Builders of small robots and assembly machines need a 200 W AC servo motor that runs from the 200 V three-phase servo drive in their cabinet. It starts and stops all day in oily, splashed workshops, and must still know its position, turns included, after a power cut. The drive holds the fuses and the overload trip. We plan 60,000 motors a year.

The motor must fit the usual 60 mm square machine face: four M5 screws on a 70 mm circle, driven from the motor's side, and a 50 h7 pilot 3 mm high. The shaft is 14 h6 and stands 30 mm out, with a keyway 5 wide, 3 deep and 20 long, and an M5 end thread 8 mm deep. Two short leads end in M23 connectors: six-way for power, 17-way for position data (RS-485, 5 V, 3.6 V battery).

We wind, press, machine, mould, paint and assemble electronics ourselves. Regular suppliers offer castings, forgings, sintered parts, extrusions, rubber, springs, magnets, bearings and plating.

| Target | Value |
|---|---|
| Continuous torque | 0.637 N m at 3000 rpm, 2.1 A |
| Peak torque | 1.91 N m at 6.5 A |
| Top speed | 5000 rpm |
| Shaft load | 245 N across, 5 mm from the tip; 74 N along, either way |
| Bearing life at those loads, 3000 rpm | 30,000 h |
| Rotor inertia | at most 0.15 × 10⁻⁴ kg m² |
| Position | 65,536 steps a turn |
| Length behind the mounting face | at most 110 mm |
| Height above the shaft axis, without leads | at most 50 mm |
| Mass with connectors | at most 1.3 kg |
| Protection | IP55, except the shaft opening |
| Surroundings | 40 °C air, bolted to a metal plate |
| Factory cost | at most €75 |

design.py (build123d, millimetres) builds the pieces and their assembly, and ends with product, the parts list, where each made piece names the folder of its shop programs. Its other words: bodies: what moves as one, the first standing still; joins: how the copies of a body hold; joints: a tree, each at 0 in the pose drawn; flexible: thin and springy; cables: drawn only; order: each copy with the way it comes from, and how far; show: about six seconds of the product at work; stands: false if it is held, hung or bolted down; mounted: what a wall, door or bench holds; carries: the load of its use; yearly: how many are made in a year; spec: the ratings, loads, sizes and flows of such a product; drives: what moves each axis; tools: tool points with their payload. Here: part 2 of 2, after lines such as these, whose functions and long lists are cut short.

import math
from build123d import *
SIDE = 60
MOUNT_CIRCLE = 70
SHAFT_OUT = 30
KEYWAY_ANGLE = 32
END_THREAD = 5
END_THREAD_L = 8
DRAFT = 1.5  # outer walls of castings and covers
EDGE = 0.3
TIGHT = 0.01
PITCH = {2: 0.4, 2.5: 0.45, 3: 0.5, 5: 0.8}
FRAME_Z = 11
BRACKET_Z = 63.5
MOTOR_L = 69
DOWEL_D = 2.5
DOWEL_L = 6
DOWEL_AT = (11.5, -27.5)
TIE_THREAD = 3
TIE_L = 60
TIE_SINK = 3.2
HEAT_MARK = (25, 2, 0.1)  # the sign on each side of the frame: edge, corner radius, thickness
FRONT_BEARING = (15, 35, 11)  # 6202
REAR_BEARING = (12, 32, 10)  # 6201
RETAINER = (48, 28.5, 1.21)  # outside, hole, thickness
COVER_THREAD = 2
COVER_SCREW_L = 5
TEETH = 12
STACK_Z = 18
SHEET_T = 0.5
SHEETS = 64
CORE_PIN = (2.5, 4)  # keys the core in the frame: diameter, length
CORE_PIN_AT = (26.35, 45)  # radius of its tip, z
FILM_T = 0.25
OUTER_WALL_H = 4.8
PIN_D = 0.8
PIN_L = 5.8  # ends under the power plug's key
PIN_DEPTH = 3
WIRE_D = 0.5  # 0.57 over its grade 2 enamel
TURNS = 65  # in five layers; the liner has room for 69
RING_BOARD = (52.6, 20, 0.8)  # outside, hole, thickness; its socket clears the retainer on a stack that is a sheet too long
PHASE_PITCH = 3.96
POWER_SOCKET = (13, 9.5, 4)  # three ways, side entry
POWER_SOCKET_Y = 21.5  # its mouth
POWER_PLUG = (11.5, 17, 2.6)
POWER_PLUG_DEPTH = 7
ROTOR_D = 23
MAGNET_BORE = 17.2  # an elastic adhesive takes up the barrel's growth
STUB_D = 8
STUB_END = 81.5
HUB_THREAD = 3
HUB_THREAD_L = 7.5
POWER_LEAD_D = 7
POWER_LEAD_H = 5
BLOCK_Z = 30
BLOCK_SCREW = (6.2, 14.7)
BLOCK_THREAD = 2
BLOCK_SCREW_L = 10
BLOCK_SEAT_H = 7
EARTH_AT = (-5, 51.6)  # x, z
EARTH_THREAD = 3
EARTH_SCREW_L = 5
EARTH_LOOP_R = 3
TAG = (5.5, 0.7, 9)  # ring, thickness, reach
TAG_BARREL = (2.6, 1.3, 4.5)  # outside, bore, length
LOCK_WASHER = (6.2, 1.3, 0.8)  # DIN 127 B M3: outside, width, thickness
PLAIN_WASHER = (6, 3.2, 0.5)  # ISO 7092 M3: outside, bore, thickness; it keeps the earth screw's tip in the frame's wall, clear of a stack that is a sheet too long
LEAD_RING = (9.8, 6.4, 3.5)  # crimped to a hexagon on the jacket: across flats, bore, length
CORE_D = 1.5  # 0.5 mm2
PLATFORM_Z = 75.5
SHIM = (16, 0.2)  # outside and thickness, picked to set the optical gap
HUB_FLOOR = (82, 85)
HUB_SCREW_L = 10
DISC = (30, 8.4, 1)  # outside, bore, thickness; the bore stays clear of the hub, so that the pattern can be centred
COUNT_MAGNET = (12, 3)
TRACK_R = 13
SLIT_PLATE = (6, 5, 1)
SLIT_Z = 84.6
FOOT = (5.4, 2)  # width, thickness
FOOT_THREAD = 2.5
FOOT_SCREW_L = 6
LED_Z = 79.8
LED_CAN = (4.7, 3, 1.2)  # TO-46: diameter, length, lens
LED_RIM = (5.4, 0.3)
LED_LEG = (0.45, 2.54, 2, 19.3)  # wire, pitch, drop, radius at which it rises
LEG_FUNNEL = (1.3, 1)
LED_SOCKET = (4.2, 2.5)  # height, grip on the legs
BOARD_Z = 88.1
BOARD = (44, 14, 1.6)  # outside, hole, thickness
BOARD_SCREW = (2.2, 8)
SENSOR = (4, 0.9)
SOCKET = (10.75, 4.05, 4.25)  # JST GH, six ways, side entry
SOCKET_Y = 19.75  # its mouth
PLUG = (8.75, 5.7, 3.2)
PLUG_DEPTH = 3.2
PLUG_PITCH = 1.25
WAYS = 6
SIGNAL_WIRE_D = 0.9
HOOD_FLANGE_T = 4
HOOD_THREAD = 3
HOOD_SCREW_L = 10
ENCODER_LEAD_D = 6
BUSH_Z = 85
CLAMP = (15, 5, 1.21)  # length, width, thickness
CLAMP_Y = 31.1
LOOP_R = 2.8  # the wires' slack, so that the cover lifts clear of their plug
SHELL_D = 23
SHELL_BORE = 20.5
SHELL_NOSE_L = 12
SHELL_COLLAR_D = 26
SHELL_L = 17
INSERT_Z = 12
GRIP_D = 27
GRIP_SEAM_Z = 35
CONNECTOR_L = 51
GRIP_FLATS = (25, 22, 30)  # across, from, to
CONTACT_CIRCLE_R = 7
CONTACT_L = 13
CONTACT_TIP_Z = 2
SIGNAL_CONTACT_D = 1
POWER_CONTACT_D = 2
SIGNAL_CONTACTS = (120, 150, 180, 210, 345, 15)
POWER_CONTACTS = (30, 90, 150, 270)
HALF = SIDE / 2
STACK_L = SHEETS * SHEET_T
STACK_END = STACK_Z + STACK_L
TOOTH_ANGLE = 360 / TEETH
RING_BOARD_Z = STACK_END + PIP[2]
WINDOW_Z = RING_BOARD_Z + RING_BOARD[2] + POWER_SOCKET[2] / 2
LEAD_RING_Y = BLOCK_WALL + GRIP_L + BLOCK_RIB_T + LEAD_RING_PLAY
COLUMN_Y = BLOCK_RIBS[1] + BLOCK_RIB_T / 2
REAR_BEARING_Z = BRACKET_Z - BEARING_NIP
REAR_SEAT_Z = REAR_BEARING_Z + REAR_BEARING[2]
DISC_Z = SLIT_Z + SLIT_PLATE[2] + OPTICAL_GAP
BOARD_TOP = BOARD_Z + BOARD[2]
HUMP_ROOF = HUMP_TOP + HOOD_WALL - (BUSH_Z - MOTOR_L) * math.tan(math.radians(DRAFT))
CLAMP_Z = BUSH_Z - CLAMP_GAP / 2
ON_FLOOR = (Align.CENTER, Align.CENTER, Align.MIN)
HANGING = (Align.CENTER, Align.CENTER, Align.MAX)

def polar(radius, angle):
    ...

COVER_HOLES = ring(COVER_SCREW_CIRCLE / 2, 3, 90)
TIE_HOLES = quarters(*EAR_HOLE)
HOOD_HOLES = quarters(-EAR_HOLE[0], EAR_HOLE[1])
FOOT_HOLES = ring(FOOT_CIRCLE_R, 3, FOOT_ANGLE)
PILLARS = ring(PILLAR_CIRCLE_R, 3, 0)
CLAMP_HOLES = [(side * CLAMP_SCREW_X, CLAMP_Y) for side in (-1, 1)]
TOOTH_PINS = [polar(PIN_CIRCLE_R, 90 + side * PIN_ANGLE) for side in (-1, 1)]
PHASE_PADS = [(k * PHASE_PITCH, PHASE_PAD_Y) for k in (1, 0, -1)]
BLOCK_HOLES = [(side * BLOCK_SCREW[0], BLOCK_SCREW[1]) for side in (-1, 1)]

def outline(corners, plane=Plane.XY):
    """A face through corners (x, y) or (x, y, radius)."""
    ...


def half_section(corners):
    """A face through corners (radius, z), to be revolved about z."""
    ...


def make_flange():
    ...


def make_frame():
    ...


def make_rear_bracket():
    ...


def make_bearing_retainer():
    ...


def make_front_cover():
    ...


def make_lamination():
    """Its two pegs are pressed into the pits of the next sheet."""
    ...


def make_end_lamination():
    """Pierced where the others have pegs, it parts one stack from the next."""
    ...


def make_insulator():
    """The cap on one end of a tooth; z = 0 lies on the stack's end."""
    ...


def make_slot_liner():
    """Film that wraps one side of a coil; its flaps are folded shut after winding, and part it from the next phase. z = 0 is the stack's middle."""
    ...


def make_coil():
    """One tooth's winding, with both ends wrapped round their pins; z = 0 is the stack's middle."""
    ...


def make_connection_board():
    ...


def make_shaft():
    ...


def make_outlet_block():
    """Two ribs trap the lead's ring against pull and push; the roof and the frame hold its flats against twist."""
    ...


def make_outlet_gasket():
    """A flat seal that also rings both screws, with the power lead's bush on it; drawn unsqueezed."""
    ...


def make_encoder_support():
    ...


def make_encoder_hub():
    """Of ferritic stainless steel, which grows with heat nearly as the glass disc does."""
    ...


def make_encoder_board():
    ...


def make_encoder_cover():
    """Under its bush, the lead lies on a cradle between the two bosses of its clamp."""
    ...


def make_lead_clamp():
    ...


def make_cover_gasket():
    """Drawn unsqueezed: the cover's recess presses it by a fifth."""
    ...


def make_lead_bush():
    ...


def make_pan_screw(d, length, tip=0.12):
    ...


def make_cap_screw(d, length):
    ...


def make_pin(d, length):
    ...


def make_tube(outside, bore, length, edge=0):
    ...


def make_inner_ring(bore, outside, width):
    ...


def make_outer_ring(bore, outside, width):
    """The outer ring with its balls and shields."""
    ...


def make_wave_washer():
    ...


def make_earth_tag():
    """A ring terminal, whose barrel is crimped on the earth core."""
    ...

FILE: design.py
def make_lead_ring():
    across, bore, length = LEAD_RING
    with BuildPart() as sleeve:
        with BuildSketch():
            RegularPolygon(across / 2, 6, major_radius=False)
            Circle(bore / 2, mode=Mode.SUBTRACT)
        extrude(amount=length)
    return sleeve.part


def make_lock_washer():
    outside, width, thickness = LOCK_WASHER
    with BuildPart() as washer:
        add(make_tube(outside, outside - 2 * width, thickness))
        with Locations(Location((outside / 2, 0, thickness / 2), (30, 0, 0))):
            Box(outside / 2, 0.25, 4 * thickness, mode=Mode.SUBTRACT)
    return washer.part


def make_block(x, y, z):
    with BuildPart() as block:
        Box(x, y, z, align=ON_FLOOR)
    return block.part


def make_heat_mark():
    """The triangular hot-surface sign; its glued face lies at z = 0."""
    edge, r, thickness = HEAT_MARK
    height = edge * math.sqrt(3) / 2
    with BuildPart() as mark:
        extrude(outline([(-edge / 2, -height / 3, r), (edge / 2, -height / 3, r), (0, 2 * height / 3, r)]), thickness, dir=(0, 0, 1))
    return mark.part


def make_led():
    """The can stands on z = 0; the legs are formed to rise through the support's guide into their socket."""
    (can, length, lens), (rim, rim_t), (wire, pitch, drop, rise) = LED_CAN, LED_RIM, LED_LEG
    out, top = TRACK_R - rise, BOARD_Z - LED_SOCKET[0] + LED_SOCKET[1] - LED_Z
    with BuildPart() as led:
        revolve(half_section([(0, -rim_t), (rim / 2, -rim_t), (rim / 2, 0), (can / 2, 0), (can / 2, length), (0.4 * can, length), (0.4 * can, length + lens, 0.9 * lens), (0, length + lens)]), Axis.Z)
        for x in (-pitch / 2, pitch / 2):
            with BuildLine() as leg:
                FilletPolyline((x, 0, 0), (x, 0, -drop), (x, out, -drop), (x, out, top), radius=2 * wire)
            with BuildSketch(), Locations((x, 0)):
                Circle(wire / 2)
            sweep(path=leg.line)
    return led.part


def make_led_socket():
    """It hangs under z = 0, with its tails up through the board and its funnels toward the LED."""
    (wire, pitch, *_), (height, grip) = LED_LEG, LED_SOCKET
    with BuildPart() as socket:
        Box(2 * pitch, pitch, height, align=HANGING)
        with GridLocations(pitch, 0, 2, 1):
            Cylinder(wire / 2, BOARD[2] + 1, align=ON_FLOOR)
            with Locations((0, 0, -height)):
                Cylinder(wire / 2 - TIGHT, grip + 0.5, align=ON_FLOOR, mode=Mode.SUBTRACT)
                Cone(LEG_FUNNEL[0] / 2, 0, LEG_FUNNEL[0] / 2, align=ON_FLOOR, mode=Mode.SUBTRACT)
    return socket.part


def make_socket(size, plug, plug_depth):
    """The mouth lies at y = 0 and faces +y; the groove in its floor keys the plug."""
    width, depth, height = size
    with BuildPart() as socket:
        Box(width, depth, height, align=(Align.CENTER, Align.MAX, Align.MIN))
        with Locations((0, 0, height / 2)):
            Box(plug[0], plug_depth, plug[2], align=(Align.CENTER, Align.MAX, Align.CENTER), mode=Mode.SUBTRACT)
        with Locations((plug[0] / 3, 0, height / 2)):
            Box(0.8, plug_depth, plug[2] / 2 + 0.3, align=(Align.CENTER, Align.MAX, Align.MAX), mode=Mode.SUBTRACT)
    return socket.part


def make_power_socket():
    with BuildPart() as socket:
        add(make_socket(POWER_SOCKET, POWER_PLUG, POWER_PLUG_DEPTH))
        with Locations(*[(x, y - POWER_SOCKET_Y) for x, y in PHASE_PADS]):
            Cylinder(PIN_D / 2, RING_BOARD[2] + 0.4, align=HANGING)
    return socket.part


def make_plug(size, ways, pitch, wire_d):
    width, length, height = size
    with BuildPart() as plug:
        Box(width + 2 * TIGHT, length, height + 2 * TIGHT, align=(Align.CENTER, Align.MIN, Align.CENTER))
        with Locations((width / 3, 0, 0)):
            Box(0.6, length, height / 2 + 0.25, align=(Align.CENTER, Align.MIN, Align.MAX))
        with BuildSketch(Plane.XZ.offset(-length)), GridLocations(pitch, 0, ways, 1):
            Circle(wire_d / 2 + 0.05)
        extrude(amount=length / 3, mode=Mode.SUBTRACT)
    return plug.part


def make_connector_shell():
    """The M23 x 1 nose; its face lies at z = 0, and the rib in its mouth keys the mating plug."""
    nose, bore, collar = SHELL_D / 2, SHELL_BORE / 2, SHELL_COLLAR_D / 2
    with BuildPart() as shell:
        revolve(half_section([(bore + EDGE, 0), (nose - 0.6, 0), (nose, 0.6), (nose, SHELL_NOSE_L, 2), (collar, SHELL_NOSE_L + 2.5, 2), (collar, SHELL_L), (bore, SHELL_L), (bore, EDGE)]), Axis.Z)
        with PolarLocations(bore, 1, 90), Locations((0, 0, CONTACT_TIP_Z)):
            Box(1.6, 2, INSERT_Z - CONTACT_TIP_Z, align=ON_FLOOR)
    return shell.part


def make_connector_body(lead_d, contact_d, contacts):
    """The insert, the grip with its spanner flats, and the gland nut that clamps the lead."""
    r, seam, tails, (across, start, end) = GRIP_D / 2, GRIP_SEAM_Z, CONTACT_TIP_Z + CONTACT_L, GRIP_FLATS
    profile = [(0, INSERT_Z), (SHELL_BORE / 2, INSERT_Z), (SHELL_BORE / 2, SHELL_L), (r, SHELL_L, 0.5), (r, seam - 0.6), (r - 0.6, seam), (r - 0.2, seam + 0.4),
               (r - 0.7, CONNECTOR_L, 3), (lead_d / 2, CONNECTOR_L), (lead_d / 2, tails), (0, tails)]
    with BuildPart() as body:
        revolve(half_section(profile), Axis.Z)
        with PolarLocations(across / 2, 2), Locations((0, 0, start)):
            Box(r, GRIP_D, end - start, align=(Align.MIN, Align.CENTER, Align.MIN), mode=Mode.SUBTRACT)
        with Locations(*[(*polar(CONTACT_CIRCLE_R, a), CONTACT_TIP_Z) for a in contacts]):
            Cylinder(contact_d / 2, CONTACT_L, align=ON_FLOOR, mode=Mode.SUBTRACT)
    return body.part


# ---------------------------------------------------------------- Places
MOTOR = Plane((0, 0, HALF), x_dir=(-1, 0, 0), z_dir=(0, 1, 0)).location
ROTOR = MOTOR * Rot(0, 0, KEYWAY_ANGLE)
OUTLET = Pos(0, BLOCK_Z, SIDE)
FORWARD = Rot(180, 0, 0)
SEGMENTS = [MOTOR * Rot(0, 0, k * TOOTH_ANGLE) for k in range(TEETH)]
EARTH = Pos(-EARTH_AT[0], EARTH_AT[1], SIDE)
HEAT_MARKS = [Plane((side * HALF, (FRAME_Z + BRACKET_Z) / 2, HALF), x_dir=(0, side, 0), z_dir=(side, 0, 0)).location for side in (1, -1)]
BUSH = MOTOR * Pos(0, HUMP_ROOF, BUSH_Z) * Rot(DRAFT - 90, 0, 0)
PLUG_Z = BOARD_TOP + SOCKET[2] / 2


def lying(x, y, heading):
    tilt = math.atan((GRIP_D - SHELL_D) / 2 / SHELL_L)
    dx, dy = polar(math.cos(tilt), heading)
    return Plane((x, y, SHELL_D / 2 * math.cos(tilt) - 0.05), x_dir=(dy, -dx, 0), z_dir=(dx, dy, math.sin(tilt))).location


ENCODER_CONNECTOR = lying(-99, 101, 54)
POWER_CONNECTOR = lying(61, 156, 180)

if __name__ == "__main__":
    lamination, end_lamination, insulator, liner, coil = make_lamination(), make_end_lamination(), make_insulator(), make_slot_liner(), make_coil()
    terminal_pin, dowel, shell, heat_mark = make_pin(PIN_D, PIN_L), make_pin(DOWEL_D, DOWEL_L), make_connector_shell(), make_heat_mark()
    signal_contact, power_contact = make_pin(SIGNAL_CONTACT_D, CONTACT_L), make_pin(POWER_CONTACT_D, CONTACT_L)
    tie_screw, cover_screw, outlet_screw = make_cap_screw(TIE_THREAD, TIE_L), make_pan_screw(COVER_THREAD, COVER_SCREW_L), make_pan_screw(BLOCK_THREAD, BLOCK_SCREW_L)
    support_screw, board_screw, hood_screw = make_pan_screw(FOOT_THREAD, FOOT_SCREW_L), make_pan_screw(*BOARD_SCREW, tip=0.8), make_pan_screw(HOOD_THREAD, HOOD_SCREW_L)
    assembly = Compound(children=[
        MOTOR * make_flange(),  # Flange-1
        MOTOR * make_frame(),  # Frame-1
        MOTOR * make_rear_bracket(),  # Rear bracket-1
        *[MOTOR * Pos(*DOWEL_AT, z - DOWEL_L / 2) * dowel for z in (FRAME_Z, BRACKET_Z)],  # Dowel
        *[MOTOR * Pos(x, y, MOTOR_L - TIE_SINK) * tie_screw for x, y in TIE_HOLES],  # Tie screw
        MOTOR * make_front_cover(),  # Front cover-1
        *[MOTOR * Pos(x, y) * FORWARD * cover_screw for x, y in COVER_HOLES],  # Front screw
        MOTOR * FORWARD * make_wave_washer(),  # Wave washer-1
        MOTOR * make_outer_ring(*FRONT_BEARING),  # Front bearing outer ring-1
        ROTOR * make_inner_ring(*FRONT_BEARING),  # Front bearing inner ring-1
        MOTOR * Pos(0, 0, REAR_BEARING_Z) * make_outer_ring(*REAR_BEARING),  # Rear bearing outer ring-1
        ROTOR * Pos(0, 0, REAR_BEARING_Z) * make_inner_ring(*REAR_BEARING),  # Rear bearing inner ring-1
        MOTOR * Pos(0, 0, REAR_BEARING_Z - RETAINER[2]) * make_bearing_retainer(),  # Bearing retainer-1
        *[MOTOR * Pos(x, y, REAR_BEARING_Z - RETAINER[2]) * FORWARD * support_screw for x, y in FOOT_HOLES],  # Retainer screw
        *[place * Pos(0, 0, STACK_Z + k * SHEET_T) * lamination for place in SEGMENTS for k in range(SHEETS - 1)],  # Lamination
        *[place * Pos(0, 0, STACK_END - SHEET_T) * end_lamination for place in SEGMENTS],  # End lamination
        *[place * end * insulator for place in SEGMENTS for end in (Pos(0, 0, STACK_Z) * Rot(0, 180, 0), Pos(0, 0, STACK_END))],  # Insulator
        *[place * Pos(0, 0, STACK_Z + STACK_L / 2) * Rot(0, turn, 0) * liner for place in SEGMENTS for turn in (0, 180)],  # Slot liner
        *[place * Pos(x, y, STACK_END + OUTER_WALL_H - PIN_DEPTH) * terminal_pin for place in SEGMENTS for x, y in TOOTH_PINS],  # Terminal pin
        *[place * Pos(0, 0, STACK_Z + STACK_L / 2) * coil for place in SEGMENTS],  # Coil
        MOTOR * Pos(0, *CORE_PIN_AT) * Rot(-90, 0, 0) * make_pin(*CORE_PIN),  # Core pin-1
        MOTOR * Pos(0, 0, RING_BOARD_Z) * make_connection_board(),  # Connection board-1
        MOTOR * Pos(0, POWER_SOCKET_Y, RING_BOARD_Z + RING_BOARD[2]) * make_power_socket(),  # Power socket-1
        MOTOR * Pos(0, POWER_SOCKET_Y - POWER_PLUG_DEPTH, WINDOW_Z) * make_plug(POWER_PLUG, len(PHASE_PADS), PHASE_PITCH, CORE_D),  # Power plug-1
        ROTOR * make_shaft(),  # Shaft-1
        ROTOR * Pos(0, 0, STACK_Z) * make_tube(ROTOR_D, MAGNET_BORE, STACK_L, EDGE),  # Magnet-1
        EARTH * Rot(0, 0, 180) * make_earth_tag(),  # Earth tag-1
        EARTH * Pos(0, 0, TAG[1]) * make_tube(*PLAIN_WASHER),  # Tag washer-1
        EARTH * Pos(0, 0, TAG[1] + PLAIN_WASHER[2]) * make_lock_washer(),  # Earth washer-1
        EARTH * Pos(0, 0, TAG[1] + PLAIN_WASHER[2] + LOCK_WASHER[2]) * make_pan_screw(EARTH_THREAD, EARTH_SCREW_L),  # Earth screw-1
        OUTLET * make_outlet_gasket(),  # Outlet gasket-1
        OUTLET * Pos(0, LEAD_RING_Y, POWER_LEAD_H) * Rot(-90, 0, 0) * make_lead_ring(),  # Lead ring-1
        OUTLET * make_outlet_block(),  # Outlet block-1
        *[OUTLET * Pos(x, y, BLOCK_SEAT_H) * outlet_screw for x, y in BLOCK_HOLES],  # Outlet screw
        MOTOR * make_encoder_support(),  # Encoder support-1
        *[MOTOR * Pos(x, y, PLATFORM_Z + FOOT[1]) * support_screw for x, y in FOOT_HOLES],  # Support screw
        MOTOR * Pos(0, -TRACK_R, LED_Z) * make_led(),  # Encoder LED-1
        MOTOR * Pos(0, -TRACK_R, SLIT_Z) * make_block(*SLIT_PLATE),  # Slit plate-1
        ROTOR * Pos(0, 0, REAR_SEAT_Z) * make_tube(SHIM[0], STUB_D + 0.06, SHIM[1]),  # Shim-1
        ROTOR * make_encoder_hub(),  # Encoder hub-1
        ROTOR * Pos(0, 0, HUB_FLOOR[1]) * make_cap_screw(HUB_THREAD, HUB_SCREW_L),  # Hub screw-1
        ROTOR * Pos(0, 0, DISC_Z) * make_tube(*DISC, 0.15),  # Code disc-1
        ROTOR * Pos(0, 0, DISC_Z + DISC[2]) * make_tube(COUNT_MAGNET[0], STUB_D, COUNT_MAGNET[1], 0.2),  # Count magnet-1
        MOTOR * Pos(0, 0, BOARD_Z) * make_encoder_board(),  # Encoder board-1
        MOTOR * Pos(0, -TRACK_R, BOARD_Z - SENSOR[1]) * make_block(SENSOR[0], *SENSOR),  # Photodiode array-1
        MOTOR * Pos(0, -LED_LEG[3], BOARD_Z) * make_led_socket(),  # LED socket-1
        MOTOR * Pos(0, SOCKET_Y, BOARD_TOP) * make_socket(SOCKET, PLUG, PLUG_DEPTH),  # Encoder socket-1
        MOTOR * Pos(0, SOCKET_Y - PLUG_DEPTH, PLUG_Z) * make_plug(PLUG, WAYS, PLUG_PITCH, SIGNAL_WIRE_D),  # Encoder plug-1
        *[MOTOR * Pos(x, y, BOARD_TOP) * board_screw for x, y in PILLARS],  # Board screw
        MOTOR * Pos(0, 0, MOTOR_L) * make_cover_gasket(),  # Cover gasket-1
        MOTOR * make_encoder_cover(),  # Encoder cover-1
        BUSH * make_lead_bush(),  # Lead bush-1
        MOTOR * Pos(0, CLAMP_Y, CLAMP_Z - CLAMP[2]) * make_lead_clamp(),  # Lead clamp-1
        *[MOTOR * Pos(x, y, CLAMP_Z - CLAMP[2]) * FORWARD * board_screw for x, y in CLAMP_HOLES],  # Clamp screw
        *[MOTOR * Pos(x, y, MOTOR_L + HOOD_FLANGE_T) * hood_screw for x, y in HOOD_HOLES],  # Rear screw
        *[place * heat_mark for place in HEAT_MARKS],  # Heat mark
        ENCODER_CONNECTOR * shell,  # Encoder connector shell-1
        ENCODER_CONNECTOR * make_connector_body(ENCODER_LEAD_D, SIGNAL_CONTACT_D, SIGNAL_CONTACTS),  # Encoder connector body-1
        *[ENCODER_CONNECTOR * Pos(*polar(CONTACT_CIRCLE_R, a), CONTACT_TIP_Z) * signal_contact for a in SIGNAL_CONTACTS],  # Encoder connector pin
        POWER_CONNECTOR * shell,  # Power connector shell-1
        POWER_CONNECTOR * make_connector_body(POWER_LEAD_D, POWER_CONTACT_D, POWER_CONTACTS),  # Power connector body-1
        *[POWER_CONNECTOR * Pos(*polar(CONTACT_CIRCLE_R, a), CONTACT_TIP_Z) * power_contact for a in POWER_CONTACTS],  # Power connector pin
    ])


# ---------------------------------------------------------------- Product
FRONT, REAR, UP, DOWN = (0, -1, 0), (0, 1, 0), (0, 0, 1), (0, 0, -1)


def copies(piece, count, first=0):
    return [f"{piece}-{first + k + 1}" for k in range(count)]


def put(names, way=REAR, travel=20):
    return {"put": [names] if isinstance(names, str) else names, "from": way, "travel": travel}


def thread(d, start, end):
    return {"male": False, "d": d, "pitch": PITCH[d], "from": start, "to": end}


def cable(d, finish, points):
    """A cable through points (x, y, z) or (x, y, z, direction); without a direction it follows its neighbours."""
    through = []
    for before, point, after in zip(points[:1] + points, points, points[1:] + points[-1:]):
        here = Vector(point[:3])
        way = Vector(point[3]) if len(point) > 3 else (here - Vector(before[:3])).normalized() + (Vector(after[:3]) - here).normalized()
        through.append(["stator", list(here), list(way.normalized())])
    return {"d": d, "finish": finish, "through": through}


def into(connector):
    """The last two points of a lead: the connector's gland, and the tails of its contacts."""
    return [(*(connector * Pos(0, 0, z)).position, tuple(-Plane(connector).z_dir)) for z in (CONNECTOR_L + 2, CONTACT_TIP_Z + CONTACT_L)]


def stack(k):
    return [*copies("Lamination", SHEETS - 1, k * (SHEETS - 1)), f"End lamination-{k + 1}"]


def segment_steps(k):
    """The die itself counts the sheets and presses them into a stack."""
    (front, rear), (right, left), across = copies("Insulator", 2, 2 * k), copies("Slot liner", 2, 2 * k), Plane(SEGMENTS[k]).x_dir
    return [*[put(sheet, travel=2) for sheet in stack(k)], put(front, FRONT), put(rear), put(copies("Terminal pin", 2, 2 * k)),
            put(right, tuple(across), 10), put(left, tuple(-across), 10), {"put": [f"Coil-{k + 1}"], "in_place": "wound"}]


def segment_joins(k):
    """Pegs hold the stack together, a laser seam joins it to the next, and varnish holds insulators, liners and coil."""
    sheets, (front, rear), winding = stack(k), copies("Insulator", 2, 2 * k), f"Coil-{k + 1}"
    joins = [[a, b, "press"] for a, b in zip(sheets, sheets[1:])]
    joins += [[a, b, "weld"] for a, b in zip(sheets, stack((k + 1) % TEETH))][5::SHEETS // 4]  # the seam runs over every sheet
    joins += [[front, sheets[0], "glue"], [rear, sheets[-1], "glue"]]
    joins += [[winding, name, "glue"] for name in (front, rear, *copies("Slot liner", 2, 2 * k))]
    for pin in copies("Terminal pin", 2, 2 * k):
        joins += [[pin, rear, "glue"], [pin, winding, "solder"], [pin, "Connection board-1", "solder"]]
    return joins


LEAD_Z = SIDE + POWER_LEAD_H
JACKET_END = BLOCK_Z + COLUMN_Y
BUSH_END = HALF + CLAMP_Y - CLAMP[1] / 2 - 0.4
POWER_LEAD = [(0, JACKET_END, LEAD_Z, FRONT), (0, BLOCK_Z - 0.5, LEAD_Z, FRONT), (-9.6, 7.5, 85, (-0.44, 0, 0.9)), (-21, 23, 113), (-35, 68, 136), (-44, 116, 143), (-41.5, 140, 127),
              (-34.5, 147, 108), (-25, 152, 79), (-17, 155, 42), *into(POWER_CONNECTOR)]
ENCODER_LEAD = [(0, BUSH_Z - 0.2, BUSH_END, UP), (0, BUSH_Z + 0.1, 72, (0, 0.03, 1)), (-13.5, 92, 98), (-22, 108, 106), (-32, 128, 112), (-42, 155, 112), (-42.5, 178, 105.5), (-40.5, 196, 96.5),
                (-40, 215, 74), (-41, 212, 44), (-51, 172, 24), *into(ENCODER_CONNECTOR)]
CONNECTORS = {"Encoder": "M23 cable connector, 17 ways, 6 pins fitted, 60 V 7 A", "Power": "M23 cable connector, 6 ways, 4 pins fitted, 630 V 20 A"}
LOCKED = [("Hub screw", 1, "Shaft-1"), ("Tie screw", 4, "Flange-1"), ("Front screw", 3, "Flange-1"), ("Outlet screw", 2, "Frame-1"),
          ("Retainer screw", 3, "Rear bracket-1"), ("Support screw", 3, "Rear bracket-1"), ("Rear screw", 4, "Rear bracket-1")]


def phase_core(k):
    """From the jacket's end over the earth screw and down into the plug."""
    bend, top, height = 3 * CORE_D, HALF + POWER_SOCKET_Y - POWER_PLUG_DEPTH + POWER_PLUG[1], LEAD_Z + (0.4 if k else 1.6)
    return [(1.6 * k, JACKET_END, height, REAR), (1.7 * k, BLOCK_Z + BLOCK_SCREW[1] + 2, height + 0.3, REAR), (3 * k, WINDOW_Z - bend, top + bend, (0.2 * k, 1, -0.1)),
            (k * PHASE_PITCH, WINDOW_Z, top, DOWN), (k * PHASE_PITCH, WINDOW_Z, top - 2, DOWN)]


def earth_core():
    """The longest core: its loop of slack makes it the last to go taut."""
    r, x, y, low = EARTH_LOOP_R, -EARTH_AT[0] - TAG[2], EARTH_AT[1], SIDE + TAG_BARREL[0] / 2 + 0.1
    return [(0, JACKET_END, LEAD_Z - 1.6, REAR), (x + r, y + r, LEAD_Z - 1.4, REAR), (x, y + 2 * r, low + 1.2, (-1, 0, -0.2)), (x - r, y + r, low + 0.4, FRONT),
            (x, y, low, (1, 0, 0)), (x + 2, y, low, (1, 0, 0))]


def signal_wire(k):
    """From the jacket's end forward, round a loop of slack, and back along the encoder's side into the plug."""
    x, r, mouth = (k - (WAYS - 1) / 2) * PLUG_PITCH, LOOP_R, HALF + SOCKET_Y - PLUG_DEPTH + PLUG[1]
    side, layer = math.copysign(1, x), (k % 3 - 1) * SIGNAL_WIRE_D
    out, bend, turn = side * PLUG_PITCH / 2, r + PLUG_PITCH / 2, MOTOR_L + r + 1.5
    height = BUSH_END - bend - layer
    return [(out, BUSH_Z + layer, BUSH_END, DOWN), (out, BUSH_Z - bend, height, FRONT), (out, turn, height, FRONT), (out + side * r, turn - r, height, (side, 0, 0)),
            (out + 2 * side * r, turn, height, REAR), (x + 1.5 * side, BUSH_Z, height), (x, PLUG_Z - r, mouth + r, REAR), (x, PLUG_Z, mouth, DOWN), (x, PLUG_Z, mouth - 1, DOWN)]


product = {
    "name": "AC servo motor 200 W",
    "yearly": 60000,
    "pieces": {
        "Flange": {"folder": "flange", "material": "aluminium A380", "finish": "aluminium"},
        "Frame": {"folder": "frame", "material": "aluminium 6063-T6", "finish": "black paint"},  # bores, end faces and the earth tag's seat stay bare
        "Rear bracket": {"folder": "rear_bracket", "material": "aluminium A380", "finish": "black paint"},
        "Front cover": {"folder": "front_cover", "material": "steel DC01", "finish": "black paint"},
        "Bearing retainer": {"folder": "bearing_retainer", "material": "steel DC01", "finish": "zinc steel"},
        "Shaft": {"folder": "shaft", "material": "steel C45", "finish": "bright steel",
                  "threads": [thread(END_THREAD, (0, 0, -SHAFT_OUT), (0, 0, END_THREAD_L - SHAFT_OUT)), thread(HUB_THREAD, (0, 0, STUB_END), (0, 0, STUB_END - HUB_THREAD_L))]},
        "Lamination": {"folder": "lamination", "material": "electrical steel M400-50A", "finish": "steel"},
        "End lamination": {"folder": "end_lamination", "material": "electrical steel M400-50A", "finish": "steel"},
        "Insulator": {"folder": "insulator", "material": "PBT-GF30 V0", "finish": "white plastic"},
        "Connection board": {"folder": "connection_board", "material": "FR4", "finish": "green"},
        "Outlet block": {"folder": "outlet_block", "material": "PBT-GF30 V0", "finish": "black plastic"},
        "Outlet gasket": {"folder": "outlet_gasket", "material": "rubber NBR", "finish": "black rubber"},
        "Encoder support": {"folder": "encoder_support", "material": "PPS-GF40", "finish": "black plastic"},
        "Encoder hub": {"folder": "encoder_hub", "material": "stainless steel 430", "finish": "stainless steel"},
        "Encoder board": {"folder": "encoder_board", "material": "FR4", "finish": "green"},
        "Encoder cover": {"folder": "encoder_cover", "material": "PBT-GF30 V0", "finish": "black plastic"},
        "Cover gasket": {"folder": "cover_gasket", "material": "rubber NBR", "finish": "black rubber"},
        "Lead bush": {"folder": "lead_bush", "material": "rubber NBR", "finish": "black rubber"},
        "Lead clamp": {"folder": "lead_clamp", "material": "steel DC01", "finish": "zinc steel"},
        "Coil": {"bought": f"enamelled copper wire {WIRE_D}, grade 2, class F, {TURNS} turns of motor winding", "material": "copper", "finish": "copper", "grams": 10.6},  # only the wire is bought
        "Slot liner": {"bought": f"slot insulation film {FILM_T}, class F polyester laminate, cut and creased", "material": "polyester film", "finish": "#e9e2c4 plastic", "grams": 0.37},
        "Terminal pin": {"bought": f"terminal pin {PIN_D} x {PIN_L}, tinned", "material": "phosphor bronze", "finish": "tinned", "grams": 0.026},
        "Magnet": {"bought": f"radial ring magnet N42SH, {ROTOR_D} x {MAGNET_BORE} x {STACK_L:g}, 8 poles, skewed", "material": "neodymium magnet", "finish": "nickel", "grams": 44},
        "Front bearing outer ring": {"bought": "BEARING 6202"},
        "Front bearing inner ring": {"bought": "BEARING 6202"},
        "Rear bearing outer ring": {"bought": "BEARING 6201"},
        "Rear bearing inner ring": {"bought": "BEARING 6201"},

        "Wave washer": {"bought": "wave spring washer for bearing 6202, 34.6 x 29 x 0.5, 90 N", "material": "spring steel", "finish": "bright steel", "grams": 1.1, "flexible": True},
        "Dowel": {"bought": f"ISO2338 {DOWEL_D}x{DOWEL_L}"},
        "Core pin": {"bought": f"ISO2338 {CORE_PIN[0]}x{CORE_PIN[1]}"},
        "Tie screw": {"bought": f"ISO4762 M{TIE_THREAD}x{TIE_L}", "finish": "blackened steel"},
        "Front screw": {"bought": f"ISO7045 M{COVER_THREAD}x{COVER_SCREW_L}", "finish": "blackened steel"},
        "Outlet screw": {"bought": f"ISO7045 M{BLOCK_THREAD}x{BLOCK_SCREW_L}", "finish": "blackened steel"},
        "Earth screw": {"bought": f"ISO7045 M{EARTH_THREAD}x{EARTH_SCREW_L}"},
        "Earth washer": {"bought": "spring lock washer M3, DIN 127 B, 3.1 x 6.2 x 0.8", "material": "zinc steel", "finish": "zinc steel", "grams": 0.114},
        "Tag washer": {"bought": "plain washer M3, ISO 7092, 3.2 x 6 x 0.5", "material": "zinc steel", "finish": "zinc steel", "grams": 0.08},
        "Lead ring": {"bought": "crimp stop sleeve for cable 7, hexagon 9.8 x 3.5", "material": "brass, tinned", "finish": "tinned", "grams": 1.5},  # crimped on the power lead
        "Earth tag": {"bought": "crimp ring terminal M3, 0.5 mm2, bare", "material": "copper, tinned", "finish": "tinned", "grams": 0.35},
        "Power socket": {"bought": "board socket 3.96 mm, 3 ways, side entry, 250 V 7 A, 125 C", "material": "PA46", "finish": "white plastic", "grams": 0.6},
        "Power plug": {"bought": "crimp plug 3.96 mm, 3 ways, keyed, 250 V 7 A, 125 C", "material": "PA46", "finish": "white plastic", "grams": 0.8},
        "Retainer screw": {"bought": f"ISO7045 M{FOOT_THREAD}x{FOOT_SCREW_L}"},
        "Support screw": {"bought": f"ISO7045 M{FOOT_THREAD}x{FOOT_SCREW_L}"},
        "Hub screw": {"bought": f"ISO4762 M{HUB_THREAD}x{HUB_SCREW_L}"},
        "Board screw": {"bought": f"TAPPING {BOARD_SCREW[0]}x{BOARD_SCREW[1]}"},
        "Clamp screw": {"bought": f"TAPPING {BOARD_SCREW[0]}x{BOARD_SCREW[1]}"},
        "Rear screw": {"bought": f"ISO7045 M{HOOD_THREAD}x{HOOD_SCREW_L}", "finish": "blackened steel"},
        "Heat mark": {"bought": f"hot-surface sign ISO 7010 W017, edge {HEAT_MARK[0]}, self-adhesive polyester, oil-proof, 120 C", "material": "polyester film", "finish": "#f6c700 plastic", "grams": 0.04},
        "Shim": {"bought": "precision shim 8 x 16 x 0.2, steel, in steps of 0.02", "material": "steel strip, cold rolled", "finish": "steel", "grams": 0.235},
        "Code disc": {"bought": "chromed glass code disc 30 x 8.4 x 1, 16 bit", "material": "glass", "finish": "clear", "grams": 1.6},
        "Slit plate": {"bought": "chromed glass reticle 6 x 5 x 1", "material": "glass", "finish": "clear", "grams": 0.08},
        "Count magnet": {"bought": "ring magnet 12 x 8 x 3, magnetised across, neodymium", "material": "neodymium magnet", "finish": "nickel", "grams": 1.41},
        "Encoder LED": {"bought": "infrared LED 850 nm, TO-46 with lens, 1.5 V 20 mA", "material": "steel, gold plated", "finish": "gold", "grams": 0.35},
        "Photodiode array": {"bought": "photodiode array with interpolator, DFN-8 4 x 4, 3.3 V 10 mA", "material": "epoxy", "finish": "black plastic", "grams": 0.04},
        "LED socket": {"bought": "socket strip 2.54 mm, 2 ways, turned contacts, 100 V 1 A", "material": "PPS", "finish": "black plastic", "grams": 0.15},
        "Encoder socket": {"bought": "board socket JST GH, 6 ways, side entry, 50 V 1 A", "material": "PA6", "finish": "white plastic", "grams": 0.25},
        "Encoder plug": {"bought": "crimp plug JST GH, 6 ways, keyed, 50 V 1 A", "material": "PBT", "finish": "white plastic", "grams": 0.15},
        **{f"{lead} connector shell": {"bought": name, "material": "brass", "finish": "nickel", "grams": 19} for lead, name in CONNECTORS.items()},
        **{f"{lead} connector body": {"bought": name, "material": "PA6 over zinc", "finish": "black plastic", "grams": 48} for lead, name in CONNECTORS.items()},
        **{f"{lead} connector pin": {"bought": name, "material": "brass", "finish": "gold", "grams": grams} for (lead, name), grams in zip(CONNECTORS.items(), (0.1, 0.35))},
    },
    "bodies": {
        "stator": ["Flange-1"],
        "rotor": ["Shaft-1", "Magnet-1", "Front bearing inner ring-1", "Rear bearing inner ring-1", "Shim-1", "Encoder hub-1", "Hub screw-1", "Code disc-1", "Count magnet-1"],
    },
    "joins": [
        *[join for k in range(TEETH) for join in segment_joins(k)],
        [stack(0)[SHEETS // 2], "Frame-1", "press"],  # the frame is shrunk over the whole welded ring
        ["Magnet-1", "Shaft-1", "glue"],
        ["Frame-1", "Flange-1", "glue"], ["Rear bracket-1", "Frame-1", "glue"],  # liquid gasket on both faces and spigots
        ["Dowel-1", "Flange-1", "press"], ["Dowel-2", "Rear bracket-1", "press"], ["Core pin-1", "Frame-1", "press"],
        ["Front bearing inner ring-1", "Shaft-1", "press"], ["Rear bearing inner ring-1", "Shaft-1", "press"],
        ["Rear bearing outer ring-1", "Rear bracket-1", "glue"],  # against creep; the retainer takes the thrust
        *[[screw, nut, "glue"] for piece, count, nut in LOCKED for screw in copies(piece, count)],  # removable thread lock
        ["Code disc-1", "Encoder hub-1", "glue"], ["Count magnet-1", "Encoder hub-1", "glue"],
        ["Slit plate-1", "Encoder support-1", "glue"],
        ["Encoder LED-1", "Encoder support-1", "glue"],  # epoxy round the can, and round both legs in their guide, which takes the socket's push
        ["LED socket-1", "Encoder board-1", "solder"], ["Photodiode array-1", "Encoder board-1", "solder"], ["Encoder socket-1", "Encoder board-1", "solder"],
        ["Power socket-1", "Connection board-1", "solder"], ["Encoder LED-1", "LED socket-1", "press"],
        ["Lead bush-1", "Encoder cover-1", "glue"],
        *[[mark, "Frame-1", "glue"] for mark in copies("Heat mark", 2)],
        ["Encoder plug-1", "Encoder socket-1", "press"], ["Power plug-1", "Power socket-1", "press"],  # each is held by its own latch
    ],
    "joints": [{"name": "shaft", "type": "hinge", "on": "stator", "moves": "rotor", "at": (0, 0, HALF), "axis": FRONT}],
    # 0.35 N m/A warm: 2.1 A rated, 6.5 A peak; 3000 rpm rated, 5000 rpm at most; no gearing and no brake
    "drives": [{"joint": "shaft", "by": ["Coil-1", "Magnet-1"], "rated": 0.637, "peak": 1.91, "speed": 30000, "brake": False}],
    "tools": [{"on": "Shaft-1", "at": (0, 5 - SHAFT_OUT, HALF), "payload_kg": 25}],  # the rated 245 N across the shaft
    # Supply rails; all come from the separate servo drive, which has the fuses, the overload trip and the contactor that the emergency stop opens:
    #   200 V three-phase, 2.1 A rated, 6.5 A peak: power connector, power lead (4 x 0.5 mm2), U red, V white, W blue to the plug on the connection board, and the coils;
    #     the order U, V, W turns the shaft forward: counterclockwise, seen from the load
    #   protective earth: power connector, green-yellow core, crimped in the earth tag on the frame
    #   5 V, 60 mA, and 0 V: encoder connector, encoder lead, red and black to the encoder board
    #   3.6 V backup battery, 20 uA: orange and white to the board's turn counter, which also watches its voltage
    #   RS-485 position data: blue and light blue from the board to the drive's encoder input; the shield ends on the connector's shell
    # The power lead gets its gasket before its ring, plug and tag are crimped on; the encoder lead's plug goes through the cover's hole before its bush.
    "cables": [
        cable(POWER_LEAD_D, "black rubber", POWER_LEAD),
        cable(ENCODER_LEAD_D, "black rubber", ENCODER_LEAD),
        *[cable(CORE_D, f"{colour} plastic", phase_core(k)) for k, colour in zip((1, 0, -1), ("red", "white", "blue"))],
        cable(CORE_D, "#9bc21e plastic", earth_core()),
        *[cable(SIGNAL_WIRE_D, f"{colour} plastic", signal_wire(k)) for k, colour in enumerate(("red", "black", "orange", "white", "blue", "#8cc8f0"))],
    ],
    "order": [
        *[{"group": f"segment {k + 1}", "steps": segment_steps(k)} for k in range(TEETH)],
        {"group": "power board", "steps": [put("Connection board-1"), put("Power socket-1")]},
        # The segments are closed round a mandrel and laser-welded along their backs, then soldered to the board and varnished
        {"group": "wound core", "steps": [*[put(f"@segment {k + 1}", travel=50) for k in range(TEETH)], put("@power board")]},
        # The core drops into the frame at 180 C, with a groove on the pin
        {"group": "stator in its frame", "steps": [put("Frame-1"), put("Core pin-1", UP), put("@wound core", travel=60)]},
        {"group": "bracket", "steps": [put("Rear bracket-1"), put("Dowel-2", FRONT), put(["Rear bearing inner ring-1", "Rear bearing outer ring-1"], FRONT),
                                       put("Bearing retainer-1", FRONT), put(copies("Retainer screw", 3), FRONT)]},
        # The magnet cures centred in a jig, and is magnetised on the shaft; the rotor is balanced with putty on the magnet's ends
        {"group": "rotor", "steps": [put("Shaft-1"), put("Magnet-1", travel=70), put(["Front bearing inner ring-1", "Front bearing outer ring-1"], FRONT, 45)]},
        # The epoxy on the LED's legs cures while a gauge on the board's two pegs holds their tips where the socket will be
        {"group": "light source", "steps": [put("Encoder support-1"), put("Encoder LED-1", FRONT, 25)]},
        {"group": "signal board", "steps": [put("Encoder board-1"), put("Photodiode array-1", FRONT), put("LED socket-1", FRONT), put("Encoder socket-1")]},
        {"group": "cover with its bush", "steps": [put("Encoder cover-1"), put("Lead bush-1", UP), put("Lead clamp-1", FRONT), put(copies("Clamp screw", 2), FRONT)]},
        put("Flange-1"), put("Dowel-1"), put("@stator in its frame"), put("@bracket"), put(copies("Tie screw", 4), travel=65),
        # The rotor goes in between centres, the rear one reaching through the rear bearing, whose inner ring rests on a sleeve of the press
        put("@rotor", FRONT, 95), put("Wave washer-1", FRONT, 35), put("Front cover-1", FRONT, 35), put(copies("Front screw", 3), FRONT),
        put("Outlet gasket-1", UP), put("Lead ring-1", UP), put("Power plug-1", UP), put("Earth tag-1", UP), put("Tag washer-1", UP), put("Earth washer-1", UP), put("Earth screw-1", UP),
        put("Outlet block-1", UP), put(copies("Outlet screw", 2), UP),
        # A gauge on the shaft's stub trues the board's two pegs while the support is screwed down. Under a microscope, the slit plate is then set to these pegs,
        # and the disc's pattern is centred to 0.003 on the turning shaft, before their adhesive is cured
        put("@light source"), put(copies("Support screw", 3)), put("Slit plate-1"), put("Shim-1"), put("Encoder hub-1"), put("Hub screw-1"), put("Code disc-1"), put("Count magnet-1"),
        put("@signal board"), put(copies("Board screw", 3)),
        # The gasket goes on before the plug, whose wires tie the cover to the board
        put("Cover gasket-1", travel=30), put("Encoder plug-1", UP), put("@cover with its bush", travel=35), put(copies("Rear screw", 4), travel=40),
        put("Heat mark-1", (1, 0, 0)), put("Heat mark-2", (-1, 0, 0)),
        # The leads come with their connectors already crimped on
        put(["Encoder connector shell-1", "Encoder connector body-1", *copies("Encoder connector pin", len(SIGNAL_CONTACTS))], UP, 30),
        put(["Power connector shell-1", "Power connector body-1", *copies("Power connector pin", len(POWER_CONTACTS))], UP, 30),
    ],
    "show": [{"move": {"shaft": 90}, "seconds": 0.8}, {"move": {"shaft": -90}, "seconds": 1.2}, {"move": {"shaft": 0}, "seconds": 0.8}, {"move": {"shaft": 1440}, "seconds": 3.2, "steady": True}],
    "carries": [{"on": ["Shaft-1"], "newtons": 245}],
    "stands": False,
    "mounted": ["Flange-1"],
    "spec": {
        "grams": 1100,
        "volts": 200,
        "watts": 200,
        "ip": 55,  # but for the shaft's opening, which has no oil seal
        "mates": [["Flange-1", f"PCD {MOUNT_CIRCLE}"], ["Shaft-1", f"M{END_THREAD}"]],
        "loads": [{"on": "Shaft-1", "newtons": 245, "way": DOWN, "at": (0, 5 - SHAFT_OUT, HALF)}, *[{"on": "Shaft-1", "newtons": 74, "way": way} for way in (FRONT, REAR)], {"joint": "shaft", "newton_metres": 1.91}],
    },
}
